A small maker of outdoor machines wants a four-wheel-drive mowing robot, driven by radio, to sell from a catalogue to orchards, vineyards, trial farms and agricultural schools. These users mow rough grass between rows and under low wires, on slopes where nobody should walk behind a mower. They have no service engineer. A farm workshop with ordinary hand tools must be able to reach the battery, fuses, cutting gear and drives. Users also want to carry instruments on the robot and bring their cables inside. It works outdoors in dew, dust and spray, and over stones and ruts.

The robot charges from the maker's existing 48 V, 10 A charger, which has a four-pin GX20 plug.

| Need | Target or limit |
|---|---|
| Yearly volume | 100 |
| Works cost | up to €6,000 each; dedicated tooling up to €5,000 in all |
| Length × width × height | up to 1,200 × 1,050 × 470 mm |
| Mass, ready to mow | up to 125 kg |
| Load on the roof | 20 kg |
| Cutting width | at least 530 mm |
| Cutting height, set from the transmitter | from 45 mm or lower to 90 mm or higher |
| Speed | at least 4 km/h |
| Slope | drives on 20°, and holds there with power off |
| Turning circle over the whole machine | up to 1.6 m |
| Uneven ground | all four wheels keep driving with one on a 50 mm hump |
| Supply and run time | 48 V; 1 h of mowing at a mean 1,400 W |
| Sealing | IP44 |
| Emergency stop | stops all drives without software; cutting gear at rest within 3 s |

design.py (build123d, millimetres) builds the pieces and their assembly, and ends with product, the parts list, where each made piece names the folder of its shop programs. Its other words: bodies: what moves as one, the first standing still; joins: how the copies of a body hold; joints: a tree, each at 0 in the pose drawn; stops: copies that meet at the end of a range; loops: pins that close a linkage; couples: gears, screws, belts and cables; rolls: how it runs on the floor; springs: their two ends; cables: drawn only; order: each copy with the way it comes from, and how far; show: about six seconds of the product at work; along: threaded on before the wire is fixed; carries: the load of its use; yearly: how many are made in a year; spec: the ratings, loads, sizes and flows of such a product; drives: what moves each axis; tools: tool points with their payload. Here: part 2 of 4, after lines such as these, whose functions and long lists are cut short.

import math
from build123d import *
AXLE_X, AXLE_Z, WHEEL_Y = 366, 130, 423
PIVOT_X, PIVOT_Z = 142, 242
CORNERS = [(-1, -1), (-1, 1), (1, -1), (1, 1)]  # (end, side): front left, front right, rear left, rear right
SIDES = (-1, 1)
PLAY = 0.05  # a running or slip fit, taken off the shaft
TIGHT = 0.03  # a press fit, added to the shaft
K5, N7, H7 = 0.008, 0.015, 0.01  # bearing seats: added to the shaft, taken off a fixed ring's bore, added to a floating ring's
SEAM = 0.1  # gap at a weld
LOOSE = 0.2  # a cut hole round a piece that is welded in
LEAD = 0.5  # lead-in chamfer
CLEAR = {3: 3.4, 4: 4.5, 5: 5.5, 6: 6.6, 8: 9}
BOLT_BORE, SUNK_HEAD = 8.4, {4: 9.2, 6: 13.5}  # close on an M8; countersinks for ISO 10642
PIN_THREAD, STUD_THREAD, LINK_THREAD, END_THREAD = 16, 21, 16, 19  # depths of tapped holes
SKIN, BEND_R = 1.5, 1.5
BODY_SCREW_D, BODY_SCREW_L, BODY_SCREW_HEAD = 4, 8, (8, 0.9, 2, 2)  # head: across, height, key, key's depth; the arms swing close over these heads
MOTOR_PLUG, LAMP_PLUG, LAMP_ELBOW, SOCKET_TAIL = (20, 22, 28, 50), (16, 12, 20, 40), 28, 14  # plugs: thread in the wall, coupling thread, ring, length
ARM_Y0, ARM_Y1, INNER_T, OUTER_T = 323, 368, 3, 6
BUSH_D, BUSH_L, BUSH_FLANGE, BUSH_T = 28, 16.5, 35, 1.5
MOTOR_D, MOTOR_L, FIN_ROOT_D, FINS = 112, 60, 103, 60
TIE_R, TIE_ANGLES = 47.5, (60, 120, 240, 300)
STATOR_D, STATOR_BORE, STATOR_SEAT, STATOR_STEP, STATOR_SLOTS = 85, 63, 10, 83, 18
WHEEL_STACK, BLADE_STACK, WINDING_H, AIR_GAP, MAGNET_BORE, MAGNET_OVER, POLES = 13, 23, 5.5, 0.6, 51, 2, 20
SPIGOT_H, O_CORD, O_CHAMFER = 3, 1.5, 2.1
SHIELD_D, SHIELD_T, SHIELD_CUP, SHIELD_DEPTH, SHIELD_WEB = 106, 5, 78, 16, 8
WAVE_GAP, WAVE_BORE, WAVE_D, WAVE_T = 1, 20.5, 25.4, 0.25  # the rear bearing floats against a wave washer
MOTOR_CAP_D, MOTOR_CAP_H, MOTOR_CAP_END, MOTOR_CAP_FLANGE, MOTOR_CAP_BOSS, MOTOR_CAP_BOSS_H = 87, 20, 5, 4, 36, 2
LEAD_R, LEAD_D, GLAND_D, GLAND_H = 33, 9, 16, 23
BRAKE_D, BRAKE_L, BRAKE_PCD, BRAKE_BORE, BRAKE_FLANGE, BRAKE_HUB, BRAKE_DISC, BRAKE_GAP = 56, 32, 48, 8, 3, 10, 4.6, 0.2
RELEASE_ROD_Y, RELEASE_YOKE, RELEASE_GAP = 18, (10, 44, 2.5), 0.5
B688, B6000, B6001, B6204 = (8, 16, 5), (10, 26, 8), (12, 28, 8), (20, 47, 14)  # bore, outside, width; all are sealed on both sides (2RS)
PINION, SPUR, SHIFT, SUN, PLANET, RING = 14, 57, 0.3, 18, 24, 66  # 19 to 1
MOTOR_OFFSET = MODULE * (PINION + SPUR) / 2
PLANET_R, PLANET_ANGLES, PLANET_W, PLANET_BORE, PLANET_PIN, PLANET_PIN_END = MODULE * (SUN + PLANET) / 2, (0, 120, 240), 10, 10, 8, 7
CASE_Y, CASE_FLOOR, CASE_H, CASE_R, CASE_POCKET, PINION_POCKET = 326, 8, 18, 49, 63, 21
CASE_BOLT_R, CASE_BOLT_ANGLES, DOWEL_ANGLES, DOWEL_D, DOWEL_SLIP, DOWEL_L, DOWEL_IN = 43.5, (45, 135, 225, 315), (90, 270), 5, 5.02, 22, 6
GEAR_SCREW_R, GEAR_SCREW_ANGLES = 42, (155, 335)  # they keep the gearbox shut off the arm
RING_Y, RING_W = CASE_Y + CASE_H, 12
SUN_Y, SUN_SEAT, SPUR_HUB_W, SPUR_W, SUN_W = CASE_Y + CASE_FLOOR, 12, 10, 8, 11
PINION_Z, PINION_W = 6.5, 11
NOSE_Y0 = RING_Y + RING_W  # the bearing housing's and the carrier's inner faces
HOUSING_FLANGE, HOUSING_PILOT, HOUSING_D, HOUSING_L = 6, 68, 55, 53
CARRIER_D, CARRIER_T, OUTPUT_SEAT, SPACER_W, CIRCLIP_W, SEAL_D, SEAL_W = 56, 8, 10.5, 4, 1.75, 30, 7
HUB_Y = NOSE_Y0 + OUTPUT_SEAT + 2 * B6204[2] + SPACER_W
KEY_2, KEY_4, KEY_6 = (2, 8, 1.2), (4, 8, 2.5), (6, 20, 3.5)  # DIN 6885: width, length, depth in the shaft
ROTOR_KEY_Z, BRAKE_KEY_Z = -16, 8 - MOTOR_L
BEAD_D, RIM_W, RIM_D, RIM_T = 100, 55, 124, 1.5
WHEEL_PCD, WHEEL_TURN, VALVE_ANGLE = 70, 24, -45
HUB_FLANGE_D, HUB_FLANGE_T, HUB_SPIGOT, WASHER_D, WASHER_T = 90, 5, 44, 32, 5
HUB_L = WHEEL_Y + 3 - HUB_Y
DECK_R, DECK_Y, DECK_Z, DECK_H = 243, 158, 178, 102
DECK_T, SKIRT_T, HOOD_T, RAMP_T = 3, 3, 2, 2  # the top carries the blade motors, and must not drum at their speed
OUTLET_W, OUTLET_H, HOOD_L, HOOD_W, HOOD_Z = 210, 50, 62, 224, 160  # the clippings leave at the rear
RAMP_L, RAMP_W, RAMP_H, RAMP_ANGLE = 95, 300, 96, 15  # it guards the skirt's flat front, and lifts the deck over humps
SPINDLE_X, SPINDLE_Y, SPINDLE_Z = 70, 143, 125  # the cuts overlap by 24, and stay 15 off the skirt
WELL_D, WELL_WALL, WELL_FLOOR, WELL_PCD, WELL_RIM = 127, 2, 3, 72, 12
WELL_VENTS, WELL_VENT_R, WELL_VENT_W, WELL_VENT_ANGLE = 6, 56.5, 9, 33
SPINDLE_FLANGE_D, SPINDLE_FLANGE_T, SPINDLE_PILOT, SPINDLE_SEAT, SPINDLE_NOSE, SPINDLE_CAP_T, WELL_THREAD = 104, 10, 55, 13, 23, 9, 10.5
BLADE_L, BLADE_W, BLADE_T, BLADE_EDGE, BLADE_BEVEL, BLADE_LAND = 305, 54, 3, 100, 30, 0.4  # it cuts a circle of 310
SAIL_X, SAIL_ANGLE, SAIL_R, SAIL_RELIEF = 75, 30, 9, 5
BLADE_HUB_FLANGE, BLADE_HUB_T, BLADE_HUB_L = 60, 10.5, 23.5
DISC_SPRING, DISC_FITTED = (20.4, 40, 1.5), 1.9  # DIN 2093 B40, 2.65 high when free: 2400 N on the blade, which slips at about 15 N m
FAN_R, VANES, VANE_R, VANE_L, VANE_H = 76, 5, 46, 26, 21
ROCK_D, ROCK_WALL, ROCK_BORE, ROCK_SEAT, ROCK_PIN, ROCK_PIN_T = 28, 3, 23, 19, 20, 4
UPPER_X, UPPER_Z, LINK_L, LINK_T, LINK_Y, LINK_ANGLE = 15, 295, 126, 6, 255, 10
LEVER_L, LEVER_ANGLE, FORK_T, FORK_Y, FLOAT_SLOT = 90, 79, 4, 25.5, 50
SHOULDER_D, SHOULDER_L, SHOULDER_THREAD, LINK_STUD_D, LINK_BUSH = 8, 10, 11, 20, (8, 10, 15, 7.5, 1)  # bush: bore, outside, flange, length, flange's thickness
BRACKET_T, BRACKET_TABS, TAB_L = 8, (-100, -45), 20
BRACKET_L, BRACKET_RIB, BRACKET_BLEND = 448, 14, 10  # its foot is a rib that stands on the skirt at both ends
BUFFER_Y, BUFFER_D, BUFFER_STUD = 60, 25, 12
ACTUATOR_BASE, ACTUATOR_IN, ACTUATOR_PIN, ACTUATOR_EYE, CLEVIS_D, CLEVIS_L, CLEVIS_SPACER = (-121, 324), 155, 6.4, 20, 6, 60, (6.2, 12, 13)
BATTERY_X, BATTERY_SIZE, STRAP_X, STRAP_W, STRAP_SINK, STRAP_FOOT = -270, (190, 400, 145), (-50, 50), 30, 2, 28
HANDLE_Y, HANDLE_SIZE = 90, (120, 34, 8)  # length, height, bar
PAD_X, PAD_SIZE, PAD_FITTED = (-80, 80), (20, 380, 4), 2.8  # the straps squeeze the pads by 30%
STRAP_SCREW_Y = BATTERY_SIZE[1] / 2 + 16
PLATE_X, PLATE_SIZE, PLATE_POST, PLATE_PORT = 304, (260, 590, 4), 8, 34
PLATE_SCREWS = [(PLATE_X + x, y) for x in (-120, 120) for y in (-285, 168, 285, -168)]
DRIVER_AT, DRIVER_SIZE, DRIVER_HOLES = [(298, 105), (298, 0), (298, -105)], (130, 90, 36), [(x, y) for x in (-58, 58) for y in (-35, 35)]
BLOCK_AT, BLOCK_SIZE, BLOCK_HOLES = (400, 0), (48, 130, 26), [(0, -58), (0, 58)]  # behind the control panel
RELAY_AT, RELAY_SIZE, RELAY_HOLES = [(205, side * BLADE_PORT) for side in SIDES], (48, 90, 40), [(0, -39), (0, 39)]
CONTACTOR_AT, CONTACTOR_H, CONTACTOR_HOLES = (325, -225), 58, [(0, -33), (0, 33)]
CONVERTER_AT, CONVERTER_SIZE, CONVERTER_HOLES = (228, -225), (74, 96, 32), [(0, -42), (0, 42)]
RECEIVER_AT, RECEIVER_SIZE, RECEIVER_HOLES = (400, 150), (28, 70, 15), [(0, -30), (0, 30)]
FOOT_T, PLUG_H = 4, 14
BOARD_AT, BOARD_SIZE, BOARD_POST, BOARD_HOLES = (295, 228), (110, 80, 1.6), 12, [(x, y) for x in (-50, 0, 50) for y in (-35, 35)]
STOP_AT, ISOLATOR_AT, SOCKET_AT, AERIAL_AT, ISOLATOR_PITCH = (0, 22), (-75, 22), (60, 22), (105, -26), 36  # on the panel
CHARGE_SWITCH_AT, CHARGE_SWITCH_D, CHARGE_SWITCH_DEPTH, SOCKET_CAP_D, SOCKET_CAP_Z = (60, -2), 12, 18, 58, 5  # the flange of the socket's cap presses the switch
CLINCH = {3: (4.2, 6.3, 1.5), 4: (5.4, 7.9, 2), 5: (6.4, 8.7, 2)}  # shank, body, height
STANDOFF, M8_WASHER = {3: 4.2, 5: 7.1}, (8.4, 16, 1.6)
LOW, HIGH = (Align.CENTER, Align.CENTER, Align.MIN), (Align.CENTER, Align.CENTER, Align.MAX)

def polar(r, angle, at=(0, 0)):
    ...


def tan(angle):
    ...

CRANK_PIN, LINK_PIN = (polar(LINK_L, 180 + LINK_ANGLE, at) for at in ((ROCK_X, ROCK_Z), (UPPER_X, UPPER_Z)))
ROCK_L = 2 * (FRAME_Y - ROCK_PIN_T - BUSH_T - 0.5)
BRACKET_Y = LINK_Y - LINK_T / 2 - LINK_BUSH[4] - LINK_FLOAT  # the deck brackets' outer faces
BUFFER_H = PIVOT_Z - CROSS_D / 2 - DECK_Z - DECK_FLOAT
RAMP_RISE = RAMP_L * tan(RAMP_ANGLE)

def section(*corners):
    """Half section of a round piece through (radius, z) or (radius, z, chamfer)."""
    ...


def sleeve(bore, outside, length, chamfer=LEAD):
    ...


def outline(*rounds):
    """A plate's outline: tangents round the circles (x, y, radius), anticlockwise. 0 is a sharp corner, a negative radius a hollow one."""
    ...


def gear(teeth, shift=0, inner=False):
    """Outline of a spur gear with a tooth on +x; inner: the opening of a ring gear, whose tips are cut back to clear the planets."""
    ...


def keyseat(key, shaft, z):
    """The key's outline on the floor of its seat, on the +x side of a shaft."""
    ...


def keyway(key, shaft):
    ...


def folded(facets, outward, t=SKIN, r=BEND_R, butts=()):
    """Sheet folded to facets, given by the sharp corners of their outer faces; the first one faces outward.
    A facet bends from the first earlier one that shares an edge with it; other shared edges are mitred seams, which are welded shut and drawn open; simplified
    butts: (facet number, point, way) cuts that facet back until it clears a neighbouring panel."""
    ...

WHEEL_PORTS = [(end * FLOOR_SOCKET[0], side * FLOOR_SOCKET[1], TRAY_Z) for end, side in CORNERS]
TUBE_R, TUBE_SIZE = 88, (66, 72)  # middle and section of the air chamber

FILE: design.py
def make_inner_tube():
    with BuildPart() as tube:
        with BuildSketch(Plane.XZ):
            with Locations((TUBE_R, 0)):
                Ellipse(TUBE_SIZE[0] / 2 - 0.2, TUBE_SIZE[1] / 2 - 0.2)
        revolve(axis=Axis.Z)
        with Locations(Location((BEAD_D / 2 + 1, 0, 9), (0, 90, 0))):
            Cylinder(4, 20)  # the valve, through the rim
        with Locations((BEAD_D / 2 - 8, 0, 4.5)):
            Cylinder(4.2, 22, align=LOW)
        with BuildSketch(Plane.XZ):
            with Locations((TUBE_R, 0)):
                Ellipse(TUBE_SIZE[0] / 2 - 1.7, TUBE_SIZE[1] / 2 - 1.7)
        revolve(axis=Axis.Z, mode=Mode.SUBTRACT)
    return tube.part


def make_rim_half():
    r, w, t = BEAD_D / 2, RIM_W / 2, RIM_T
    with BuildPart() as rim:
        with BuildSketch(Plane.XZ) as wall:
            with BuildLine():
                Polyline((HUB_SPIGOT / 2 + SEAM, 0), (r, 0), (r, w - 5), (r + 5, w), (RIM_D / 2, w + 3.8), (RIM_D / 2 - 0.7, w + 5.2), (r + 4.1, w + 1.2), (r - t, w - 4.4),
                         (r - t, t), (HUB_SPIGOT / 2 + SEAM, t), close=True)
            make_face()
            fillet(wall.vertices().sort_by_distance((r, 0))[0], 3 + t)
            fillet(wall.vertices().sort_by_distance((r - t, t))[0], 3)
        revolve(axis=Axis.Z)
        with PolarLocations(WHEEL_PCD / 2, 4):
            Hole(CLEAR[8] / 2)
        with Locations(Plane((*polar(r, VALVE_ANGLE), 5), z_dir=(*polar(1, VALVE_ANGLE), 0))):
            Cylinder(8.5, 12, mode=Mode.SUBTRACT)  # notch for the valve
    return rim.part


def make_wheel_hub():
    bore, seat = B6204[0] + PLAY, WHEEL_Y - RIM_T - HUB_Y
    with BuildPart() as hub:
        revolve(section((bore / 2, 0, LEAD), (SEAL_D / 2, 0, 1.2), (SEAL_D / 2, seat - HUB_FLANGE_T), (HUB_FLANGE_D / 2, seat - HUB_FLANGE_T, LEAD), (HUB_FLANGE_D / 2, seat, LEAD),
                        (HUB_SPIGOT / 2, seat), (HUB_SPIGOT / 2, HUB_L, LEAD), (WASHER_D / 2 + LOOSE, HUB_L), (WASHER_D / 2 + LOOSE, HUB_L - WASHER_T), (bore / 2, HUB_L - WASHER_T)), Axis.Z)
        extrude(keyway(KEY_6, B6204[0]), amount=HUB_L, mode=Mode.SUBTRACT)
        with PolarLocations(WHEEL_PCD / 2, 4, WHEEL_TURN):
            Hole(CLEAR[8] / 2)
    return hub.part


def make_end_washer():
    with BuildPart() as washer:
        revolve(section((CLEAR[6] / 2, 0), (WASHER_D / 2, 0, LEAD), (WASHER_D / 2, WASHER_T, LEAD), (CLEAR[6] / 2, WASHER_T, (SUNK_HEAD[6] - CLEAR[6]) / 2)), Axis.Z)
    return washer.part


# Motors
def fin_outline():
    pitch = 360 / FINS
    return [polar(d / 2, pitch * (k + a)) for k in range(FINS) for d, a in ((FIN_ROOT_D, -0.32), (MOTOR_D, -0.2), (MOTOR_D, 0.2), (FIN_ROOT_D, 0.32))]


TIE_HOLES = [polar(TIE_R, a) for a in TIE_ANGLES]


def make_motor_housing():
    with BuildPart() as housing:
        with BuildSketch():
            Polygon(*fin_outline(), align=None)
            with Locations(*TIE_HOLES):
                Circle(CLEAR[4] / 2, mode=Mode.SUBTRACT)
        extrude(amount=-MOTOR_L)
        front, rear = STATOR_STEP / 2, STATOR_D / 2 + PLAY / 2  # an O-ring lies in each mouth's chamfer
        revolve(section((0, 0), (front + O_CHAMFER, 0), (front, -O_CHAMFER), (front, -STATOR_SEAT), (rear, -STATOR_SEAT), (rear, O_CHAMFER - MOTOR_L), (rear + O_CHAMFER, -MOTOR_L), (0, -MOTOR_L)),
                Axis.Z, mode=Mode.SUBTRACT)
    return housing.part


def make_stator(stack):
    with BuildPart() as stator:
        with BuildSketch():
            Circle(STATOR_D / 2)
            Circle(STATOR_BORE / 2, mode=Mode.SUBTRACT)
            with PolarLocations(STATOR_BORE / 2, STATOR_SLOTS):
                Rectangle(2.4, 1.2, mode=Mode.SUBTRACT)
        extrude(amount=stack)
    return stator.part


def make_windings(stack):
    inner, outer = STATOR_BORE / 2 + 1.3, STATOR_D / 2 - 2.2
    with BuildPart() as windings:
        for foot, head in ((0, -WINDING_H), (stack, stack + WINDING_H)):
            revolve(section((inner, foot), (outer, foot), (outer, head, 1.6), (inner, head, 1.6)), Axis.Z)
        with Locations((0, 0, -WINDING_H), (0, 0, stack + WINDING_H)):
            with PolarLocations((inner + outer) / 2, STATOR_SLOTS):
                Box(outer - inner + 2, 1, 1.5 * WINDING_H, mode=Mode.SUBTRACT)
    return windings.part


def make_hall_board():
    with BuildPart() as board:
        with BuildSketch():
            Circle(STATOR_D / 2 - 3.5)
            Circle(STATOR_BORE / 2 + 0.4, mode=Mode.SUBTRACT)
            Rectangle(STATOR_D, STATOR_D, align=(Align.MIN, Align.CENTER), mode=Mode.SUBTRACT)
        extrude(amount=1.2)
        with PolarLocations(STATOR_BORE / 2 + 0.8, 3, 180 - 240 / POLES, 720 / POLES):
            Box(0.8, 2.8, WINDING_H - 0.2, align=HIGH)
    return board.part


def make_magnets(stack):
    with BuildPart() as magnets:
        with BuildSketch(Plane.XY.offset(-MAGNET_OVER)):
            Circle(STATOR_BORE / 2 - AIR_GAP)
            Circle(MAGNET_BORE / 2, mode=Mode.SUBTRACT)
            with PolarLocations(STATOR_BORE / 2 - AIR_GAP, POLES):
                Rectangle(6, 0.5, mode=Mode.SUBTRACT)
        extrude(amount=stack + 2 * MAGNET_OVER)
    return magnets.part


MAGNET_Z = MAGNET_OVER - STATOR_SEAT  # the magnets' front face
REAR_BEARING_Z = SHIELD_DEPTH + 2 + WAVE_GAP - MOTOR_L  # the 6000's rear face
ROTOR_END_Z = REAR_BEARING_Z - 17
ROTOR_HUB_Z = (MAGNET_Z - WHEEL_STACK - 2 * MAGNET_OVER, PINION_Z - B6001[2])


def make_rotor_shaft():
    brake, rear, seat, shoulder = (BRAKE_BORE - PLAY / 2) / 2, (B6000[0] + K5) / 2, (B6001[0] + K5) / 2, REAR_BEARING_Z + B6000[2]
    with BuildPart() as shaft:
        revolve(section((0, ROTOR_END_Z), (brake, ROTOR_END_Z, LEAD), (brake, REAR_BEARING_Z - 1), (rear, REAR_BEARING_Z - 1, LEAD), (rear, shoulder), (seat - 0.2, shoulder),
                        (seat - 0.2, ROTOR_HUB_Z[0] - 1), (seat, ROTOR_HUB_Z[0]), (seat, PINION_Z), (0, PINION_Z)), Axis.Z)
        extrude(Plane.XY.offset(PINION_Z) * gear(PINION, SHIFT), amount=PINION_W, dir=(0, 0, 1))
        extrude(keyseat(KEY_4, B6001[0], ROTOR_KEY_Z), amount=KEY_4[0], mode=Mode.SUBTRACT)
        extrude(keyseat(KEY_2, BRAKE_BORE, BRAKE_KEY_Z), amount=KEY_2[0], mode=Mode.SUBTRACT)
    return shaft.part


def make_rotor_hub():
    bore, seat, (rear, front) = (B6001[0] + K5 - TIGHT) / 2, (MAGNET_BORE - PLAY) / 2, ROTOR_HUB_Z
    with BuildPart() as hub:
        revolve(section((bore, rear, LEAD), (seat, rear, LEAD), (seat, MAGNET_Z), (seat + 2, MAGNET_Z), (seat + 2, MAGNET_Z + 2, LEAD), (11.5, MAGNET_Z + 2),
                        (11.5, front - 0.8), (8.5, front - 0.8), (8.5, front), (bore, front, LEAD)), Axis.Z)
        extrude(keyway(KEY_4, B6001[0]), amount=rear, mode=Mode.SUBTRACT)
    return hub.part


BRAKE_HOLES = [polar(BRAKE_PCD / 2, a) for a in (0, 120, 240)]
CAP_RECESS, CAP_SPIGOT = 3, 1.8  # an O-ring lies between the two, squeezed by a fifth


def make_end_shield():
    spigot, web, seat = (STATOR_D - PLAY) / 2, -SHIELD_DEPTH - SHIELD_WEB, WAVE_GAP - MOTOR_L - REAR_BEARING_Z
    bore, boss = (B6000[1] + H7) / 2, seat - WAVE_GAP - B6000[2]
    with BuildPart() as shield:
        revolve(section((10, -SHIELD_DEPTH), (10, seat), (bore, seat), (bore, boss, LEAD), (17, boss, LEAD), (17, web), (spigot, web, 1), (spigot, 0), (SHIELD_D / 2, 0, LEAD),
                        (SHIELD_D / 2, SHIELD_T, LEAD), (MOTOR_CAP_D / 2, SHIELD_T, LEAD), (MOTOR_CAP_D / 2, SHIELD_T - CAP_RECESS), (SHIELD_CUP / 2, SHIELD_T - CAP_RECESS), (SHIELD_CUP / 2, -SHIELD_DEPTH)), Axis.Z)
        with Locations(*TIE_HOLES):
            Hole(CLEAR[4] / 2)
        with Locations(*BRAKE_HOLES):
            Hole(3 / 2)  # M3
        with Locations((-LEAD_R, 0)):
            Hole((LEAD_D + 1) / 2)
    return shield.part


def make_motor_cap():
    r, inside, top = MOTOR_CAP_D / 2, MOTOR_CAP_D / 2 - 2, MOTOR_CAP_H
    with BuildPart() as cap:
        revolve(section((0, top - MOTOR_CAP_END), (inside, top - MOTOR_CAP_END), (inside, -CAP_SPIGOT), (r - PLAY, -CAP_SPIGOT, LEAD), (r - PLAY, 0), (SHIELD_D / 2 - 1, 0), (SHIELD_D / 2 - 1, MOTOR_CAP_FLANGE, LEAD),
                        (r, MOTOR_CAP_FLANGE), (r, top, 1), (MOTOR_CAP_BOSS / 2, top), (MOTOR_CAP_BOSS / 2, top + MOTOR_CAP_BOSS_H, 1), (0, top + MOTOR_CAP_BOSS_H)), Axis.Z)
        with Locations(*TIE_HOLES):
            Hole(CLEAR[4] / 2)
        with Locations((-LEAD_R, 0, top)):
            Hole(GLAND_D / 2, MOTOR_CAP_END)  # M16 x 1.5
        Hole(GLAND_D / 2)  # M16 x 1.5, the way to the brake's release screw
    return cap.part


def make_brake_body():  # flange, sleeves, armature and coil
    disc = BRAKE_FLANGE + BRAKE_DISC + 2 * BRAKE_GAP
    with BuildPart() as body:
        revolve(sleeve(15, BRAKE_D, BRAKE_FLANGE), Axis.Z)
        revolve(section((7.5, disc), (BRAKE_D / 2 - 0.5, disc), (BRAKE_D / 2 - 0.5, disc + 3), (BRAKE_D / 2, disc + 3), (BRAKE_D / 2, BRAKE_L, LEAD), (0, BRAKE_L), (0, BRAKE_L - 5), (7.5, BRAKE_L - 5)), Axis.Z)
        with Locations(*BRAKE_HOLES):
            Cylinder(2.75, disc, align=LOW)
            Hole(3.2 / 2)
    return body.part


def make_brake_release():  # its screw jacks the yoke, whose two rods draw the armature off the disc
    with BuildPart() as release:
        with GridLocations(0, RELEASE_ROD_Y, 1, 3):
            Cylinder(3, RELEASE_GAP, align=LOW)
        with Locations((0, 0, RELEASE_GAP)):
            Box(*RELEASE_YOKE, align=LOW)
            Cylinder(3, 4, align=LOW)
        extrude(Plane.XY.offset(RELEASE_GAP + 4) * hexagon(3), amount=-3, mode=Mode.SUBTRACT)
    return release.part


def make_brake_disc():
    with BuildPart() as disc:
        revolve(section((BRAKE_BORE / 2, 0), (20, 0), (20, BRAKE_DISC), (7, BRAKE_DISC), (7, BRAKE_HUB), (BRAKE_BORE / 2, BRAKE_HUB)), Axis.Z)
        extrude(keyway(KEY_2, BRAKE_BORE), amount=BRAKE_HUB, mode=Mode.SUBTRACT)
    return disc.part


# Wheel gearing: packed with grease, its two flange joints shut with liquid gasket
CASE_BOLTS, DOWELS = ([polar(CASE_BOLT_R, a) for a in angles] for angles in (CASE_BOLT_ANGLES, DOWEL_ANGLES))
GEAR_SCREWS = [polar(GEAR_SCREW_R, a) for a in GEAR_SCREW_ANGLES]
SUN_RELIEF, CASE_THREAD, TIE_THREAD = 12.5, 15, 11


def sun_seat(z, depth):
    """Half section of the slip seat of a sun bearing, relieved under the inner ring."""
    r, way = (B688[1] + H7) / 2, math.copysign(1, depth)
    return section((0, z), (r + LEAD, z), (r, z + way * LEAD), (r, z + depth), (SUN_RELIEF / 2, z + depth), (SUN_RELIEF / 2, z + depth + way), (0, z + depth + way))


def case_flange():
    return outline((0, 0, CASE_R), (MOTOR_OFFSET, 0, MOTOR_D / 2))


def make_gear_case():
    with BuildPart() as case:
        extrude(case_flange(), amount=CASE_FLOOR)
        Cylinder(CASE_R, CASE_H, align=LOW)
        with Locations((MOTOR_OFFSET, 0)):
            Cylinder((STATOR_STEP - PLAY) / 2, SPIGOT_H, align=HIGH)
        chamfer(case.edges().group_by(Axis.Z)[0], LEAD)
        with Locations((0, 0, CASE_H)):
            Hole(CASE_POCKET / 2, CASE_H - CASE_FLOOR)
            with Locations(*DOWELS):
                Hole(DOWEL_D / 2, DOWEL_IN + 2)
            with Locations(*CASE_BOLTS):
                Hole(6 / 2, CASE_THREAD)  # M6
            with Locations(*GEAR_SCREWS):
                Hole(4 / 2, TIE_THREAD)  # M4
        revolve(sun_seat(CASE_FLOOR, -B688[2]), Axis.Z, mode=Mode.SUBTRACT)
        with Locations(Location((MOTOR_OFFSET, 0, 0), (180, 0, 0))):
            Hole(PINION_POCKET / 2)
            with Locations(*TIE_HOLES):
                Hole(4 / 2, TIE_THREAD)  # M4
            with Locations((0, 0, SPIGOT_H)):
                CounterSinkHole((B6001[1] - N7) / 2, B6001[1] / 2 + LEAD, PINION_Z + SPIGOT_H, 90)
    return case.part


def make_spur_wheel():
    rim = (SPUR_HUB_W - SPUR_W) / 2
    with BuildPart() as wheel:
        extrude(Plane.XY.offset(rim) * gear(SPUR, -SHIFT), amount=SPUR_W, dir=(0, 0, 1))
        Cylinder(11, SPUR_HUB_W, align=LOW)
        revolve(section((0, 0), (SUN_SEAT / 2 + LEAD, 0), (SUN_SEAT / 2, LEAD), (SUN_SEAT / 2, SPUR_HUB_W - LEAD), (SUN_SEAT / 2 + LEAD, SPUR_HUB_W), (0, SPUR_HUB_W)), Axis.Z, mode=Mode.SUBTRACT)
        extrude(keyway(KEY_4, SUN_SEAT), amount=SPUR_HUB_W, mode=Mode.SUBTRACT)
    return wheel.part


SUN_TEETH_Z = 0.5 + SPUR_HUB_W
SUN_TOP_Z = SUN_TEETH_Z + SUN_W + 1


def make_sun_shaft():
    journal, seat, end = (B688[0] + K5) / 2, (SUN_SEAT + TIGHT) / 2, SUN_TOP_Z + B688[2]
    with BuildPart() as sun:
        revolve(section((0, -B688[2]), (journal, -B688[2], LEAD), (journal, 0), (5.2, 0), (seat, 0.8), (seat, SUN_TEETH_Z), (5.2, SUN_TEETH_Z), (5.2, SUN_TOP_Z), (journal, SUN_TOP_Z), (journal, end, LEAD), (0, end)), Axis.Z)
        extrude(Plane.XY.offset(SUN_TEETH_Z) * gear(SUN), amount=SUN_W, dir=(0, 0, 1))
        extrude(keyseat(KEY_4, SUN_SEAT, SUN_TEETH_Z - SPUR_HUB_W / 2), amount=KEY_4[0], mode=Mode.SUBTRACT)
    return sun.part


def make_planet():
    with BuildPart() as planet:
        extrude(gear(PLANET), amount=PLANET_W, dir=(0, 0, 1))
        revolve(section((0, 0), (PLANET_BORE / 2 + LEAD, 0), (PLANET_BORE / 2, LEAD), (PLANET_BORE / 2, PLANET_W), (0, PLANET_W)), Axis.Z, mode=Mode.SUBTRACT)
    return planet.part


PLANET_PLAY = 0.2  # at each face


def make_planet_pin():
    journal, end, under = (PLANET_PIN - PLAY) / 2, (PLANET_PIN_END + TIGHT) / 2, -PLANET_W - 2 * PLANET_PLAY
    with BuildPart() as pin:
        revolve(section((0, under - 1.5), (6.5, under - 1.5, 0.3), (6.5, under), (journal, under), (journal, 0), (end, 0), (end, CARRIER_T - 0.5, LEAD), (0, CARRIER_T - 0.5)), Axis.Z)
    return pin.part


def make_ring_gear():
    with BuildPart() as ring:
        revolve(section((0, 0), (CASE_R, 0, LEAD), (CASE_R, RING_W, LEAD), (0, RING_W)), Axis.Z)
        extrude(gear(RING, inner=True), amount=RING_W, dir=(0, 0, 1), mode=Mode.SUBTRACT)
        with Locations(*CASE_BOLTS):
            Hole(CLEAR[6] / 2)
        with Locations(*DOWELS):
            Hole(DOWEL_SLIP / 2)
        with Locations(*GEAR_SCREWS):
            Hole(CLEAR[4] / 2)
    return ring.part


CARRIER_L, CARRIER_SEAT = HUB_Y + HUB_L - WASHER_T - 0.5 - NOSE_Y0, SUN_Y + SUN_TOP_Z + B688[2] + 0.3 - NOSE_Y0  # the sun floats 0.3 between its seats
HUB_KEY_Z = HUB_Y - NOSE_Y0 + 1 + KEY_6[1] / 2


def make_carrier():
    shaft = (B6204[0] + K5) / 2
    with BuildPart() as carrier:
        revolve(section((0, 0), (CARRIER_D / 2, 0, LEAD), (CARRIER_D / 2, CARRIER_T, LEAD), (14, CARRIER_T), (14, OUTPUT_SEAT), (shaft, OUTPUT_SEAT), (shaft, CARRIER_L, LEAD), (0, CARRIER_L)), Axis.Z)
        revolve(sun_seat(0, CARRIER_SEAT), Axis.Z, mode=Mode.SUBTRACT)
        with Locations(*[polar(PLANET_R, a) for a in PLANET_ANGLES]):
            Hole(PLANET_PIN_END / 2)
        with Locations((0, 0, CARRIER_L)):
            Hole(6 / 2, END_THREAD)  # M6
        extrude(keyseat(KEY_6, B6204[0], HUB_KEY_Z), amount=KEY_6[0], mode=Mode.SUBTRACT)
    return carrier.part


CIRCLIP_Z, CIRCLIP_D, CIRCLIP_SLOT, SPACER_BORE = HUB_Y - NOSE_Y0, 49.5, 1.85, 40  # DIN 472 groove


def make_bearing_housing():
    bore, groove, recess = (B6204[1] - N7) / 2, CIRCLIP_Z + CIRCLIP_SLOT, CARRIER_T + 0.5
    with BuildPart() as housing:
        revolve(section((CARRIER_D / 2 + 1, 0, LEAD), (CASE_R, 0, LEAD), (CASE_R, HOUSING_FLANGE, LEAD), (HOUSING_PILOT / 2, HOUSING_FLANGE), (HOUSING_PILOT / 2, HOUSING_FLANGE + OUTER_T + 2, 1),
                        (HOUSING_D / 2, HOUSING_FLANGE + OUTER_T + 2), (HOUSING_D / 2, HOUSING_L, 1), (bore, HOUSING_L, LEAD), (bore, groove), (CIRCLIP_D / 2, groove), (CIRCLIP_D / 2, CIRCLIP_Z), (bore, CIRCLIP_Z),
                        (bore, OUTPUT_SEAT), (20, OUTPUT_SEAT), (20, recess), (CARRIER_D / 2 + 1, recess)), Axis.Z)
        with Locations(*CASE_BOLTS):
            Hole(CLEAR[6] / 2)
        with Locations(*DOWELS):
            Hole(DOWEL_SLIP / 2)
        with Locations(*[(*at, HOUSING_FLANGE) for at in GEAR_SCREWS]):
            CounterSinkHole(CLEAR[4] / 2, SUNK_HEAD[4] / 2, HOUSING_FLANGE, 90)
    return housing.part


def make_inner_spacer():
    with BuildPart() as spacer:
        revolve(sleeve(B6204[0] + 0.2, 27, SPACER_W, 0.3), Axis.Z)
    return spacer.part


def make_outer_spacer():
    with BuildPart() as spacer:
        revolve(sleeve(SPACER_BORE, B6204[1] - 0.2, SPACER_W, 0.3), Axis.Z)
    return spacer.part


def make_circlip():
    with BuildPart() as clip:
        with BuildSketch():
            Circle(CIRCLIP_D / 2)
            Circle(20.5, mode=Mode.SUBTRACT)
            with Locations((-20.5, -8), (-20.5, 8)):
                Circle(2.5)
                Circle(1, mode=Mode.SUBTRACT)
            Rectangle(CIRCLIP_D, 10, align=(Align.MAX, Align.CENTER), mode=Mode.SUBTRACT)
        extrude(amount=CIRCLIP_W)
    return clip.part


def make_shaft_seal():
    r, out, w = SEAL_D / 2, B6204[1] / 2, SEAL_W
    with BuildPart() as seal:
        revolve(section((r + 1.5, 0), (out, 0, 0.6), (out, w, 0.6), (out - 2.3, w), (out - 2.3, 2), (r + 2, 2), (r + 2.5, w - 1), (r + 1.6, w - 0.4), (r, w - 2), (r + 1, 2)), Axis.Z)
    return seal.part


# Deck
SPINDLES = [(s * SPINDLE_X, -s * SPINDLE_Y) for s in (1, -1)]  # staggered, so that the two cuts overlap
WELL_Z = SPINDLE_Z - SPINDLE_FLANGE_T
WELL_SCREWS = [polar(WELL_PCD / 2, a) for a in (45, 135, 225, 315)]
BUFFERS = [(s * PIVOT_X, s * BUFFER_Y) for s in SIDES]  # under the cross tubes
SKIRT_H, SKIRT_Z = DECK_H - DECK_T, DECK_Z - (DECK_H + DECK_T) / 2


def make_deck_top():
    with BuildPart() as top:
        with BuildSketch():
            SlotCenterToCenter(2 * DECK_Y, 2 * DECK_R, rotation=90)
            with Locations(*SPINDLES):
                Circle(WELL_D / 2 + LOOSE, mode=Mode.SUBTRACT)
            with Locations(*BUFFERS):
                Circle(CLEAR[6] / 2, mode=Mode.SUBTRACT)
            with Locations(*[(x, side * (BRACKET_Y - BRACKET_T / 2)) for x in BRACKET_TABS for side in SIDES]):  # the slots set the brackets' span
                Rectangle(TAB_L + LOOSE, BRACKET_T + 2 * LOOSE, mode=Mode.SUBTRACT)
        extrude(amount=-DECK_T)
    return top.part


def make_deck_skirt():
    with BuildPart() as skirt:
        with BuildSketch():
            SlotCenterToCenter(2 * DECK_Y, 2 * DECK_R, rotation=90)
            SlotCenterToCenter(2 * DECK_Y, 2 * (DECK_R - SKIRT_T), rotation=90, mode=Mode.SUBTRACT)
        extrude(amount=SKIRT_H / 2, both=True)
        with BuildSketch(Plane.YZ.offset(DECK_R)):  # the band under the outlet still covers the blades
            RectangleRounded(OUTLET_W, OUTLET_H, 10)
        extrude(amount=-SKIRT_T, mode=Mode.SUBTRACT)
        split(bisect_by=Plane.XZ.offset(SEAM / 2))
    return skirt.part


def make_deck_hood():  # it turns the clippings down
    top, lip = ([(x, s * HOOD_W / 2, z) for s in SIDES] for x, z in ((0, 0), (HOOD_L, -HOOD_L)))
    cheeks = [[a, b, (0, a[1], -HOOD_L)] for a, b in zip(top, lip)]
    with BuildPart() as hood:
        add(folded([top + lip[::-1], *cheeks], (1, 0, 1), HOOD_T, HOOD_T, butts=[(k, (0, 0, 0), (1, 0, 0)) for k in range(3)]))
    return hood.part


def make_deck_ramp():
    foot, tip, top = ([(x, s * RAMP_W / 2, z) for s in SIDES] for x, z in ((0, 0), (-RAMP_L, RAMP_RISE), (0, RAMP_H)))
    with BuildPart() as ramp:
        add(folded([foot + tip[::-1], tip + top[::-1]], (0, 0, -1), RAMP_T, 2 * RAMP_T, butts=[(k, (0, 0, 0), (-1, 0, 0)) for k in range(2)]))
    return ramp.part


def make_deck_buffer():
    with BuildPart() as buffer:
        revolve(section((0, -BUFFER_STUD), (3, -BUFFER_STUD, LEAD), (3, 0), (BUFFER_D / 2, 0), (BUFFER_D / 2, BUFFER_H, 2), (0, BUFFER_H)), Axis.Z)
    return buffer.part


def make_motor_well():
    with BuildPart() as well:
        with BuildSketch():
            Circle(WELL_D / 2)
            Circle(WELL_D / 2 - WELL_WALL, mode=Mode.SUBTRACT)
        extrude(amount=DECK_Z + WELL_RIM - WELL_Z)
    return well.part


def make_well_floor():
    with BuildPart() as floor:
        with BuildSketch():
            Circle(WELL_D / 2 + 3)
            with PolarLocations(0, WELL_VENTS):  # the fan draws air down the fins and through these, and water and clippings with it
                SlotArc(Edge.make_circle(WELL_VENT_R, start_angle=0, end_angle=WELL_VENT_ANGLE), WELL_VENT_W, mode=Mode.SUBTRACT)
        extrude(amount=-WELL_FLOOR)
        Hole((SPINDLE_PILOT + 2 * LOOSE) / 2)
        with Locations(*WELL_SCREWS):
            Hole(CLEAR[5] / 2)
    return floor.part

def make_deck_bracket():
    low, high = ((x, z - DECK_Z) for x, z in (CRANK_PIN, LINK_PIN))
    end = BRACKET_L / 2
    behind, ahead = ((x, BRACKET_RIB + BRACKET_BLEND, -BRACKET_BLEND) for x in (low[0] + 45, high[0] - 8 - BRACKET_BLEND))
    with BuildPart() as bracket:
        with BuildSketch():
            add(outline((-end, 0, 0), (end, 0, 0), (end, BRACKET_RIB, 0), behind, (*high, 10), ahead, (-end, BRACKET_RIB, 0)))
            with Locations(*[(x, 0) for x in BRACKET_TABS]):
                Rectangle(TAB_L, DECK_T, align=(Align.CENTER, Align.MAX))
        extrude(amount=BRACKET_T / 2, both=True)
        with Locations(low, high):
            Hole(6 / 2)  # M6
    return bracket.part


def make_spindle_flange():
    bore, spigot, pilot, rim = (B6204[1] - N7) / 2, (STATOR_STEP - PLAY) / 2, SPINDLE_PILOT / 2, SPINDLE_FLANGE_D / 2
    shoulder, groove = SPINDLE_SEAT - B6204[2], SPINDLE_SEAT + CIRCLIP_SLOT
    with BuildPart() as flange:
        revolve(section((SPACER_BORE / 2, -SPIGOT_H, LEAD), (spigot, -SPIGOT_H, LEAD), (spigot, 0), (rim, 0, LEAD), (rim, SPINDLE_FLANGE_T, LEAD), (pilot, SPINDLE_FLANGE_T), (pilot, SPINDLE_NOSE, 1),
                        (bore, SPINDLE_NOSE, LEAD), (bore, groove), (CIRCLIP_D / 2, groove), (CIRCLIP_D / 2, SPINDLE_SEAT), (bore, SPINDLE_SEAT), (bore, shoulder), (SPACER_BORE / 2, shoulder)), Axis.Z)
        with Locations(*TIE_HOLES):
            Hole(4 / 2)  # M4
        with Locations(*[(*at, SPINDLE_FLANGE_T) for at in WELL_SCREWS]):
            Hole(5 / 2, WELL_THREAD)  # M5, blind, so that the motor stays shut
    return flange.part


def make_spindle_cap():
    bore, spigot, boss = (B6000[1] + H7) / 2, (STATOR_D - PLAY) / 2, -B6000[2]
    with BuildPart() as cap:
        revolve(section((0, WAVE_GAP + 1), (10, WAVE_GAP + 1), (10, WAVE_GAP), (bore, WAVE_GAP), (bore, boss, LEAD), (17, boss, LEAD), (17, -SPIGOT_H - 1), (spigot, -SPIGOT_H - 1, LEAD), (spigot, 0),
                        (SHIELD_D / 2, 0, LEAD), (SHIELD_D / 2, SPINDLE_CAP_T, LEAD), (0, SPINDLE_CAP_T)), Axis.Z)
        with Locations(*TIE_HOLES):
            Hole(CLEAR[4] / 2)
        with Locations((-LEAD_R, 0)):
            Hole(GLAND_D / 2)  # M16 x 1.5
    return cap.part


FAN_Z = SPINDLE_SEAT + BLADE_HUB_L + SKIN  # the lower faces of fan and blade
BLADE_Z = FAN_Z + BLADE_T
SPINDLE_END_Z = BLADE_Z + DISC_FITTED  # the end washer seats here, which sets the disc spring
BLADE_KEY_Z = SPINDLE_SEAT + 1 + KEY_6[1] / 2


def make_spindle():
    top, rotor, shaft = (B6000[0] + K5) / 2, (MAGNET_BORE - PLAY) / 2, (B6204[0] + K5) / 2
    rear, shoulder = MAGNET_Z - BLADE_STACK - 2 * MAGNET_OVER, SPINDLE_SEAT - B6204[2]
    with BuildPart() as spindle:
        revolve(section((0, -MOTOR_L), (top, -MOTOR_L, LEAD), (top, B6000[2] - MOTOR_L), (7.5, B6000[2] - MOTOR_L), (7.5, rear), (rotor, rear, LEAD), (rotor, MAGNET_Z), (rotor + 2, MAGNET_Z),
                        (rotor + 2, MAGNET_Z + 2, LEAD), (13.5, MAGNET_Z + 2), (13.5, shoulder), (shaft, shoulder), (shaft, SPINDLE_END_Z, LEAD), (0, SPINDLE_END_Z)), Axis.Z)
        with Locations((0, 0, SPINDLE_END_Z)):
            Hole(6 / 2, END_THREAD)  # M6
        extrude(keyseat(KEY_6, B6204[0], BLADE_KEY_Z), amount=KEY_6[0], mode=Mode.SUBTRACT)
    return spindle.part


def make_blade_hub():  # the seal runs on its neck, and its flange slings dirt off
    bore, neck = (B6204[0] + PLAY) / 2, BLADE_HUB_L - BLADE_HUB_T
    with BuildPart() as hub:
        revolve(section((bore, 0, LEAD), (SEAL_D / 2, 0, 1.2), (SEAL_D / 2, neck), (BLADE_HUB_FLANGE / 2, neck, LEAD), (BLADE_HUB_FLANGE / 2, BLADE_HUB_L, LEAD), (bore, BLADE_HUB_L, LEAD)), Axis.Z)
        extrude(keyway(KEY_6, B6204[0]), amount=BLADE_HUB_L, mode=Mode.SUBTRACT)
    return hub.part


def make_fan():  # each vane is cut from the disc and folded up
    with BuildPart() as vane:
        with BuildSketch(Plane.YZ.offset(VANE_R)):
            with Locations((0, SKIN + BEND_R)):
                Circle(SKIN + BEND_R)
                Circle(BEND_R, mode=Mode.SUBTRACT)
                Rectangle(VANE_H, VANE_H, align=(Align.MIN, Align.MAX), mode=Mode.INTERSECT)
            with Locations((BEND_R, SKIN + BEND_R)):
                Rectangle(SKIN, VANE_H - SKIN - BEND_R, align=(Align.MIN, Align.MIN))
        extrude(amount=VANE_L)
    with BuildPart() as fan:
        with BuildSketch():
            Circle(FAN_R)
            with PolarLocations(VANE_R - 2, VANES):
                Rectangle(FAN_R, VANE_H + 3, align=(Align.MIN, Align.MIN), mode=Mode.SUBTRACT)
        extrude(amount=SKIN)
        with PolarLocations(0, VANES):
            add(vane.part)
        Hole((B6204[0] + LOOSE) / 2)
    return fan.part


def blade_blank():
    """A bar whose trailing corners are bent up as sails: they stand the grass up, and throw the clippings out."""
    x, y = BLADE_L / 2, BLADE_W / 2
    half = [Vector(x, -y, 0), Vector(x, 0, 0), Vector(SAIL_X, y, 0)]
    sail = [*half[1:], half[2] + Vector(x - SAIL_X, 0, 0).rotate(Axis((0, 0, 0), half[1] - half[2]), SAIL_ANGLE)]
    opposite = lambda points: [Vector(-p.X, -p.Y, p.Z) for p in points]
    with BuildPart() as blank:
        add(folded([half + opposite(half), sail, opposite(sail)], (0, 0, -1), BLADE_T, SAIL_R))
        root = blank.faces().filter_by(GeomType.CYLINDER).sort_by(Axis.X)[-1].vertices().sort_by_distance((0, 0, 0))[0]
        relief = Vector(root.X, root.Y, 0) + (half[2] - half[1]).normalized() * SAIL_RELIEF
        with Locations(relief, -relief):  # round reliefs, so that no crack starts where a bend ends
            Hole(SAIL_RELIEF)
        Hole((B6204[0] + LOOSE) / 2)
    return blank.part


def make_blade():
    run = (BLADE_T - BLADE_LAND) / tan(BLADE_BEVEL)
    with BuildPart() as blade:
        add(blade_blank())
        for s in SIDES:  # the leading edge of each end; it turns clockwise from above, which tightens its screw
            with BuildSketch(Plane.YZ.offset(s * (BLADE_L / 2 - BLADE_EDGE / 2))):
                with BuildLine():
                    Polyline((-s * BLADE_W / 2, BLADE_LAND), (-s * BLADE_W / 2, BLADE_T), (s * (run - BLADE_W / 2), BLADE_T), close=True)
                make_face()
            extrude(amount=BLADE_EDGE / 2, both=True, mode=Mode.SUBTRACT)
    return blade.part


def make_disc_spring():  # as fitted, 0.75 flatter than when free
    bore, outside, t = DISC_SPRING
    with BuildPart() as spring:
        revolve(section((outside / 2, 0), (outside / 2, t), (bore / 2, DISC_FITTED), (bore / 2, DISC_FITTED - t)), Axis.Z)
    return spring.part


# Deck lift
def make_rock_tube():
    with BuildPart() as tube:
        with BuildSketch():
            Circle(ROCK_D / 2)
            Circle(ROCK_D / 2 - ROCK_WALL, mode=Mode.SUBTRACT)
        extrude(amount=ROCK_L / 2, both=True)
        with Locations((0, 0, -ROCK_L / 2), (0, 0, ROCK_L / 2)):
            Cylinder(ROCK_BORE / 2, 2 * ROCK_SEAT, mode=Mode.SUBTRACT)  # seats of the bushes
    return tube.part


def make_rock_pin():
    journal, end = (ROCK_PIN - PLAY) / 2, ROCK_PIN_T + BUSH_L + 1.5
    with BuildPart() as pin:
        revolve(section((4, 0), (14, 0, LEAD), (14, ROCK_PIN_T, LEAD), (journal, ROCK_PIN_T), (journal, end, 1), (4, end)), Axis.Z)  # M8 through
    return pin.part


def make_crank():
    with BuildPart() as crank:
        extrude(outline((0, 0, 21), (LINK_L, 0, 11)), amount=LINK_T / 2, both=True)
        Hole((ROCK_D + LOOSE) / 2)
        with Locations((LINK_L, 0)):
            Hole(LINK_BUSH[1] / 2)
    return crank.part


def make_upper_link():
    with BuildPart() as link:
        extrude(outline((0, 0, 11), (LINK_L, 0, 11)), amount=LINK_T / 2, both=True)
        with Locations((0, 0), (LINK_L, 0)):
            Hole(LINK_BUSH[1] / 2)
    return link.part


def make_lift_lever():
    with BuildPart() as lever:
        extrude(outline((0, 0, 21), (LEVER_L, 0, 10)), amount=FORK_T / 2, both=True)
        Hole((ROCK_D + LOOSE) / 2)
        with Locations((LEVER_L, 0)):
            Hole(ACTUATOR_PIN / 2)
    return lever.part


def make_actuator_body():
    with BuildPart() as body:
        with BuildSketch(Plane.XY.offset(14)):  # gearbox
            with Locations((-19, 0)):
                SlotCenterToCenter(38, 44)
        extrude(amount=30)
        fillet(body.edges().group_by(Axis.Z)[0] + body.edges().group_by(Axis.Z)[-1], 2.5)
        Box(ACTUATOR_EYE, ACTUATOR_EYE, 16, align=LOW)
        Cylinder(ACTUATOR_EYE / 2, ACTUATOR_EYE, rotation=(90, 0, 0))
        Cylinder(ACTUATOR_PIN / 2, ACTUATOR_EYE, rotation=(90, 0, 0), mode=Mode.SUBTRACT)
        revolve(section((10.15, 44), (16.5, 44), (16.5, 124), (18, 124), (18, 138, 1), (10.15, 138)), Axis.Z)
        with Locations((-38, 0, 44)):
            Cylinder(17, 58, align=LOW)  # motor
        with Locations((-34, 0, 14)):
            Cylinder(5, 10, align=HIGH)  # the lead's gland
    return body.part


def make_actuator_rod():
    with BuildPart() as rod:
        revolve(section((0, 45 - ACTUATOR_IN), (10, 45 - ACTUATOR_IN), (10, 10, 2), (0, 10)), Axis.Z)
        Cylinder(ACTUATOR_PIN / 2, ACTUATOR_EYE, rotation=(90, 0, 0), mode=Mode.SUBTRACT)
    return rod.part


CLEVIS_GRIP = 2 * FORK_Y + FORK_T + 0.8


def make_clevis_pin():
    r = CLEVIS_D / 2
    with BuildPart() as pin:
        revolve(section((0, 2), (5, 2, LEAD), (5, 0), (r, 0), (r, -CLEVIS_GRIP), (2.5, -CLEVIS_GRIP), (2.5, -CLEVIS_GRIP - 0.75), (r, -CLEVIS_GRIP - 0.75), (r, -CLEVIS_L, LEAD), (0, -CLEVIS_L)), Axis.Z)
    return pin.part


def make_e_clip():
    with BuildPart() as clip:
        with BuildSketch():
            Circle(5.5)
            Circle(2.5, mode=Mode.SUBTRACT)
            Rectangle(6, 4.1, align=(Align.MIN, Align.CENTER), mode=Mode.SUBTRACT)
        extrude(amount=0.7)
    return clip.part


def make_shoulder_screw():  # ISO 7379
    r, tip = (SHOULDER_D - PLAY) / 2, -SHOULDER_L - SHOULDER_THREAD
    with BuildPart() as screw:
        revolve(section((0, 5.5), (6.5, 5.5, LEAD), (6.5, 0), (r, 0), (r, -SHOULDER_L), (3, -SHOULDER_L), (3, tip, LEAD), (0, tip)), Axis.Z)
        extrude(Plane.XY.offset(5.5) * hexagon(4), amount=-3, mode=Mode.SUBTRACT)
    return screw.part


# Battery and electronics
BATTERY_POLES = {"plus": (-16, -175), "minus": (16, -175), "charge": (0, 175)}
DRIVER_PLUGS = {"left": (-25, -25), "right": (-25, 25), "power": (25, 0), "in": (30, 30), "out": (30, -30)}
BLOCK_PLUGS = {"plus": (12, -20), "minus": (12, 40), "front": (-10, 36), "rear": (-10, 12), "blades": (-10, -12), "converter": (12, -42)}
RELAY_PLUGS = {"motor": (12, 0), "driver": (-12, -20), "in": (12, 22), "out": (-12, 22)}
CONTACTOR_POLES = {"in": (12, 0), "out": (-12, 0), "coil": (0, 15)}
CONVERTER_PLUGS = {"plus": (18, -15), "minus": (-18, 15), "out": (18, 15)}
RECEIVER_PLUGS = {"signal": (0, 12), "aerial": (0, -12)}
FUSE_POLES = {"in": (-22, 0), "out": (22, 0)}
ISOLATOR_POLES = {"in": (-ISOLATOR_PITCH / 2, 0), "out": (ISOLATOR_PITCH / 2, 0)}
FUSE_H, ISOLATOR_DEPTH, STOP_DEPTH, SOCKET_DEPTH = 22, 42, 47, 14


def make_battery():
    length, width, height = BATTERY_SIZE
    with BuildPart() as battery:
        Box(length, width, height, align=LOW)
        fillet(battery.edges().filter_by(Axis.Z), 8)
        with Locations(*[(x, 0, height) for x in STRAP_X]):  # channels that the straps lie in
            Box(STRAP_W + 0.4, width, 2 * STRAP_SINK, mode=Mode.SUBTRACT)
        chamfer(battery.edges().filter_by(Axis.X).filter_by_position(Axis.Z, height - STRAP_SINK - 0.1, height - STRAP_SINK + 0.1), 1.5)
        with Locations(*[(*at, height) for at in BATTERY_POLES.values()]):
            Box(22, 18, PLUG_H, align=LOW)
        span, rise, bar = HANDLE_SIZE
        with BuildSketch(Plane.YZ):  # two handles, which stand up into the hatch
            with Locations(*[(s * HANDLE_Y, height) for s in SIDES]):
                RectangleRounded(span, 2 * rise, 2 * bar)
                RectangleRounded(span - 2 * bar, 2 * (rise - bar), bar, mode=Mode.SUBTRACT)
        extrude(amount=bar, both=True)
    return battery.part


def make_battery_pad():
    with BuildPart() as pad:
        Box(*PAD_SIZE, align=LOW)
    return pad.part


def make_battery_strap():
    side, top = BATTERY_SIZE[1] / 2 + LOOSE + SKIN, PAD_FITTED + BATTERY_SIZE[2] - STRAP_SINK + SKIN
    run = [(-side - STRAP_FOOT, SKIN), (-side, SKIN), (-side, top), (side, top), (side, SKIN), (side + STRAP_FOOT, SKIN)]
    flat = lambda k: [(-STRAP_W / 2, *run[k]), (STRAP_W / 2, *run[k]), (STRAP_W / 2, *run[k + 1]), (-STRAP_W / 2, *run[k + 1])]
    with BuildPart() as strap:
        add(folded([flat(k) for k in (2, 1, 3, 0, 4)], (0, 0, 1)))
        with GridLocations(0, 2 * STRAP_SCREW_Y, 1, 2):
            Hole(CLEAR[5] / 2)
    return strap.part


UNIT_SCREWS = [(at[0] + x, at[1] + y) for at, holes in [*[(at, DRIVER_HOLES) for at in DRIVER_AT], (BLOCK_AT, BLOCK_HOLES), (CONTACTOR_AT, CONTACTOR_HOLES),
                                                        (CONVERTER_AT, CONVERTER_HOLES), (RECEIVER_AT, RECEIVER_HOLES), *[(at, RELAY_HOLES) for at in RELAY_AT]] for x, y in holes]
BOARD_SCREWS = [(BOARD_AT[0] + x, BOARD_AT[1] + y) for x, y in BOARD_HOLES]


def make_electronics_plate():
    with BuildPart() as plate:
        with BuildSketch():
            RectangleRounded(*PLATE_SIZE[:2], 6)
        extrude(amount=-PLATE_SIZE[2])
        for d, places in ((CLEAR[5], PLATE_SCREWS), (4, UNIT_SCREWS), (STANDOFF[3], BOARD_SCREWS), (PLATE_PORT, [at[:2] for at in WHEEL_PORTS[2:]])):  # 4: M4
            with Locations(*[(x - PLATE_X, y) for x, y in places]):
                Hole(d / 2)
    return plate.part


def make_controller_board():
    with BuildPart() as board:
        with BuildSketch():
            RectangleRounded(*BOARD_SIZE[:2], 3)
            with Locations(*BOARD_HOLES):
                Circle(3.2 / 2, mode=Mode.SUBTRACT)
        extrude(amount=BOARD_SIZE[2])
    return board.part


def make_unit(size, body, holes, plugs, fins=0, screw=4):
    """A cased unit on a foot plate, with its keyed plugs on top."""
    with BuildPart() as unit:
        Box(*body, size[2], align=LOW)
        fillet(unit.edges().filter_by(Axis.Z), 3)
        if fins:
            with Locations((0, -body[1] / 2, size[2]), (0, body[1] / 2, size[2])):
                with GridLocations((body[0] - 16) / (fins - 1), 0, fins, 1):
                    Box(4, 12, size[2] - 8, align=HIGH, mode=Mode.SUBTRACT)
        Box(*size[:2], FOOT_T, align=LOW)
        with Locations(*holes):
            Hole(CLEAR[screw] / 2)
        with BuildSketch(Plane.XY.offset(size[2])):
            with Locations(*plugs.values()):
                Polygon((-7, -6), (7, -6), (7, 3), (4, 6), (-7, 6), align=None)
        extrude(amount=PLUG_H)
    return unit.part


def make_contactor():
    with BuildPart() as contactor:
        with BuildSketch():
            SlotCenterToCenter(2 * CONTACTOR_HOLES[1][1], 18, rotation=90)
        extrude(amount=FOOT_T)
        Cylinder(26, CONTACTOR_H, align=LOW)
        with Locations(*CONTACTOR_HOLES):
            Hole(CLEAR[4] / 2)
        with Locations(*[(*at, CONTACTOR_H) for at in CONTACTOR_POLES.values()]):
            Cylinder(5, PLUG_H, align=LOW)
    return contactor.part


def make_panel_nut(thread, across, height):
    with BuildPart() as nut:
        extrude(hexagon(across), amount=height)
        Hole(thread / 2)
    return nut.part


def make_stop_button():
    with BuildPart() as body:
        revolve(section((0, -13), (11, -13), (11, 0), (14.75, 0), (14.75, 11, 1), (9, 11), (9, 20), (0, 20)), Axis.Z)
        with BuildSketch(Plane.XY.offset(20)):
            Circle(20)
        extrude(amount=19)
        fillet(body.edges().group_by(Axis.Z)[-1], 9)
    return body.part


def make_stop_contacts():
    with BuildPart() as contacts:
        with Locations((0, 0, -13)):
            Box(29.5, 29.5, 6, align=HIGH)
            with GridLocations(10, 0, 2, 1):
                Box(9.7, 38, STOP_DEPTH - 13, align=HIGH)
    return contacts.part


def make_isolator():
    with BuildPart() as body:
        revolve(section((0, -ISOLATOR_DEPTH + 12), (24, -ISOLATOR_DEPTH + 12, 2), (24, -SKIN), (11, -SKIN), (11, 14), (4, 14), (4, 21, LEAD), (0, 21)), Axis.Z)
        with Locations(*[(*at, -ISOLATOR_DEPTH) for at in ISOLATOR_POLES.values()]):
            Cylinder(5, 12, align=LOW)
    return body.part


def make_isolator_knob():
    with BuildPart() as knob:
        Cylinder(13, 8, align=LOW)
        with BuildSketch():
            SlotOverall(50, 11, rotation=90)
        extrude(amount=22)
        Cylinder(4, 7.5, align=LOW, mode=Mode.SUBTRACT)  # pushes onto the switch's shaft
    return knob.part


def make_charge_socket():  # GX20; its contacts lie deep in the insulator, and the charger's plug has the pins
    with BuildPart() as socket:
        revolve(section((0, -SOCKET_DEPTH), (8, -SOCKET_DEPTH), (8, -8), (10, -8), (10, -SKIN - 2.5), (12, -SKIN - 2.5), (12, -SKIN), (10, -SKIN), (10, 11.5, 0.4), (8.5, 11.5), (8.5, 0),
                        (7, 0), (7, 10.5, LEAD), (0, 10.5)), Axis.Z)
        with PolarLocations(4, 4, 45):
            Cylinder(1.3, 10.5, align=LOW, mode=Mode.SUBTRACT)
    return socket.part


def make_socket_cap():  # M20 x 1; it screws down onto the socket's rim, and its flange then presses the charge switch
    r, z = SOCKET_CAP_D / 2, SOCKET_CAP_Z
    with BuildPart() as cap:
        revolve(section((10, z), (r, z, LEAD), (r, z + 3, LEAD), (13, z + 3), (13, 14.5, 1), (0, 14.5), (0, 11.5), (10, 11.5)), Axis.Z)
    return cap.part


def make_charge_switch():  # drawn with its plunger pressed
    r, tail = CHARGE_SWITCH_D / 2, -CHARGE_SWITCH_DEPTH
    with BuildPart() as body:
        revolve(section((0, tail), (r - 1, tail), (r - 1, -10), (r, -10), (r, 0), (7.5, 0), (7.5, 2, LEAD), (2.5, 2), (2.5, SOCKET_CAP_Z), (0, SOCKET_CAP_Z)), Axis.Z)
    return body.part


def make_aerial():  # the whip stands upright on its elbow
    with BuildPart() as aerial:
        revolve(section((0, -12), (3, -12), (3, 0), (6.5, 0), (6.5, 36, 2), (0, 36)), Axis.Z)
        with Locations((0, 0, 28)):
            Cone(5, 4, 88, rotation=(-90, 0, 0), align=LOW)
    return aerial.part


def make_lead_socket(size):
    """Flange and coupling thread outside the wall; the thread for its nut and the potted tail inside."""
    wall, coupling, ring, _ = (d / 2 for d in size)
    with BuildPart() as socket:
        revolve(section((0, -SOCKET_TAIL), (wall - 2, -SOCKET_TAIL), (wall - 2, -8), (wall, -8, LEAD), (wall, 0), (ring + 1, 0), (ring + 1, 3, LEAD), (coupling, 3), (coupling, 12, LEAD), (0, 12)), Axis.Z)
    return socket.part


def make_lead_plug(size, elbow=0):
    """elbow: how far its lead's gland stands out to the side."""
    coupling, ring, length = size[1] / 2, size[2] / 2, size[3]
    with BuildPart() as plug:
        revolve(section((coupling, 4), (ring, 4, LEAD), (ring, 19, LEAD), (ring - 2, 19), (ring - 2, length, 3), (0, length), (0, 12), (coupling, 12)), Axis.Z)
        if elbow:
            with Locations((0, 0, length - ring)):
                Cylinder(ring - 4, elbow, rotation=(0, 90, 0), align=LOW)
    return plug.part


def make_blanking_plug():
    with BuildPart() as plug:
        revolve(section((0, -6), (GLAND_D / 2, -6, 0.7), (GLAND_D / 2, 0), (10, 0), (10, 2.5, 1), (0, 2.5)), Axis.Z)
        extrude(Plane.XY.offset(2.5) * hexagon(8), amount=-4, mode=Mode.SUBTRACT)
    return plug.part


def make_gland():
    with BuildPart() as gland:
        revolve(section((LEAD_D / 2, -7), (GLAND_D / 2, -7, 0.7), (GLAND_D / 2, 0), (9, 0), (9, GLAND_H, 3), (LEAD_D / 2, GLAND_H)), Axis.Z)
        for z, height in ((0, 5), (6.5, 9)):
            extrude(Plane.XY.offset(z) * hexagon(19), amount=height)
        Hole(LEAD_D / 2 + SEAM)
    return gland.part


# Standard parts
def hexagon(across):
    with BuildSketch() as sketch:
        RegularPolygon(across / 2, 6, major_radius=False)
    return sketch.sketch


def make_cap_screw(d, length):  # ISO 4762
    head, key = {3: (5.5, 2.5), 4: (7, 3), 5: (8.5, 4), 6: (10, 5), 8: (13, 6)}[d]
    with BuildPart() as screw:
        revolve(section((0, -length), (d / 2, -length, d / 10), (d / 2, 0), (head / 2, 0), (head / 2, d, d / 10), (0, d)), Axis.Z)
        extrude(Plane.XY.offset(d) * hexagon(key), amount=-0.55 * d, mode=Mode.SUBTRACT)
    return screw.part


def make_button_screw(d, length):  # ISO 7380
    head, key = {3: (5.7, 2), 4: (7.6, 2.5), 5: (9.5, 3), 8: (14, 5)}[d]
    height = 0.55 * d
    with BuildPart() as screw:
        with BuildSketch(Plane.XZ):
            with BuildLine():
                Polyline((0.4 * d, height), (0, height), (0, -length), (0.4 * d, -length), (d / 2, d / 10 - length), (d / 2, 0), (head / 2, 0), (head / 2, 0.15 * height))
                RadiusArc((head / 2, 0.15 * height), (0.4 * d, height), -0.6 * head)
            make_face()
        revolve(axis=Axis.Z)
        extrude(Plane.XY.offset(height) * hexagon(key), amount=-0.6 * height, mode=Mode.SUBTRACT)
    return screw.part


def make_body_screw():  # ultra-low head
    r, (head, height, key, depth) = BODY_SCREW_D / 2, BODY_SCREW_HEAD
    with BuildPart() as screw:
        revolve(section((0, -BODY_SCREW_L), (r, -BODY_SCREW_L, r / 5), (r, 0), (head / 2, 0), (head / 2, height, height / 3), (0, height)), Axis.Z)
        extrude(Plane.XY.offset(height) * hexagon(key), amount=-depth, mode=Mode.SUBTRACT)
    return screw.part


def make_sunk_screw(d, length):  # ISO 10642
    with BuildPart() as screw:
        revolve(section((0, -length), (d / 2, -length, d / 10), (d / 2, -0.62 * d), (1.12 * d, 0), (0, 0)), Axis.Z)
        extrude(hexagon({4: 2.5, 6: 4}[d]), amount=-0.44 * d, mode=Mode.SUBTRACT)
    return screw.part


def make_lock_nut(d):  # ISO 7040
    across, height, collar, top = {6: (10, 5.2, 9.4, 7), 8: (13, 6.8, 12.2, 9.2)}[d]
    with BuildPart() as nut:
        extrude(hexagon(across), amount=height)
        Cylinder(collar / 2, top, align=LOW)
        Hole(d / 2)
    return nut.part


def make_ring(bore, outside, length):
    with BuildPart() as ring:
        Cylinder(outside / 2, length, align=LOW)
        Hole(bore / 2)
    return ring.part


def make_bearing(size, outer):
    bore, outside, width = size
    split_d, ball = bore + 0.32 * (outside - bore), (outside - bore) / 4
    with BuildPart() as ring:
        revolve(sleeve(split_d + 0.6, outside, width, 0.3) if outer else sleeve(bore, split_d, width, 0.2), Axis.Z)
        with Locations((0, 0, width / 2)):  # the row of balls is one ring, drawn with the outer race
            Torus((bore + outside) / 4, ball / 2 + (0 if outer else PLAY), mode=Mode.ADD if outer else Mode.SUBTRACT)
    return ring.part


def make_wave_washer():  # 2 high when free; drawn a little into both seats
    rise = (WAVE_GAP + 0.2 - WAVE_T) / 2
    rims = [Edge.make_spline([Vector(*polar(d / 2, a), rise * math.cos(math.radians(3 * a)) - WAVE_T / 2) for a in range(0, 360, 15)], periodic=True) for d in (WAVE_BORE, WAVE_D)]
    with BuildPart() as washer:
        add(Solid.extrude(Face.make_surface_from_curves(*rims), Vector(0, 0, WAVE_T)))
    return washer.part


def make_o_ring(bore):
    with BuildPart() as ring:
        Torus((bore + O_CORD) / 2, O_CORD / 2)
    return ring.part


def make_key(key):  # DIN 6885 A, lying in its seat on the +x side
    with BuildPart() as part:
        extrude(keyseat(key, 2 * key[2], 0), amount=key[0])
    return part.part


def make_dowel():  # ISO 2338
    with BuildPart() as dowel:
        revolve(section((0, 0), (DOWEL_D / 2, 0, LEAD), (DOWEL_D / 2, DOWEL_L, LEAD), (0, DOWEL_L)), Axis.Z)
    return dowel.part


def make_clinch_nut(d):
    shank, body, height = CLINCH[d]
    with BuildPart() as nut:
        revolve(section((d / 2, -0.9), (shank / 2, -0.9), (shank / 2, 0), (body / 2, 0), (body / 2, height), (d / 2, height)), Axis.Z)
    return nut.part


# Places
FLIP = Rot(180, 0, 0)


def facing(at, way, x=(1, 0, 0)):
    return Plane(at, x_dir=x, z_dir=way).location


def corners(x, y, z):
    """A place at each corner, with z outward and x toward the robot's end."""
    return [facing((end * x, side * y, z), (0, side, 0), (end, 0, 0)) for end, side in CORNERS]


def axles(y):
    return corners(AXLE_X, y, AXLE_Z)


def flanks(at, y):
    """A place on each side, with z outward."""
    return [facing((at[0], side * y, at[1]), (0, side, 0)) for side in SIDES]


def upright(at, ys, turn=0, end=1):
    """Places of plates that stand along the robot, with their y up."""
    return [facing((end * at[0], y, at[1]), (0, -end, 0), (end, 0, 0)) * Rot(0, 0, turn) for y in ys]


def pair(y):
    return -y, y


def arms(y):
    return [upright((PIVOT_X, PIVOT_Z), [side * y], end=end)[0] for end, side in CORNERS]


def aimed(start, end):
    """z from one pin to another, y along the pins."""
    way = (end - start).normalized()
    return facing(start, way, (way.Z, 0, -way.X))


def spots(places, z=0):
    return [Pos(x, y, z) for x, y in places]


def each(piece, places, within=(Pos(),)):
    return [place * spot * piece for place in places for spot in within]


def shifted(places, spot):
    return [place * spot for place in places]


def in_walls(ports):
    return [facing(port, (WALLS[port[0]], 0, 0), (0, 0, 1)) for port in ports]
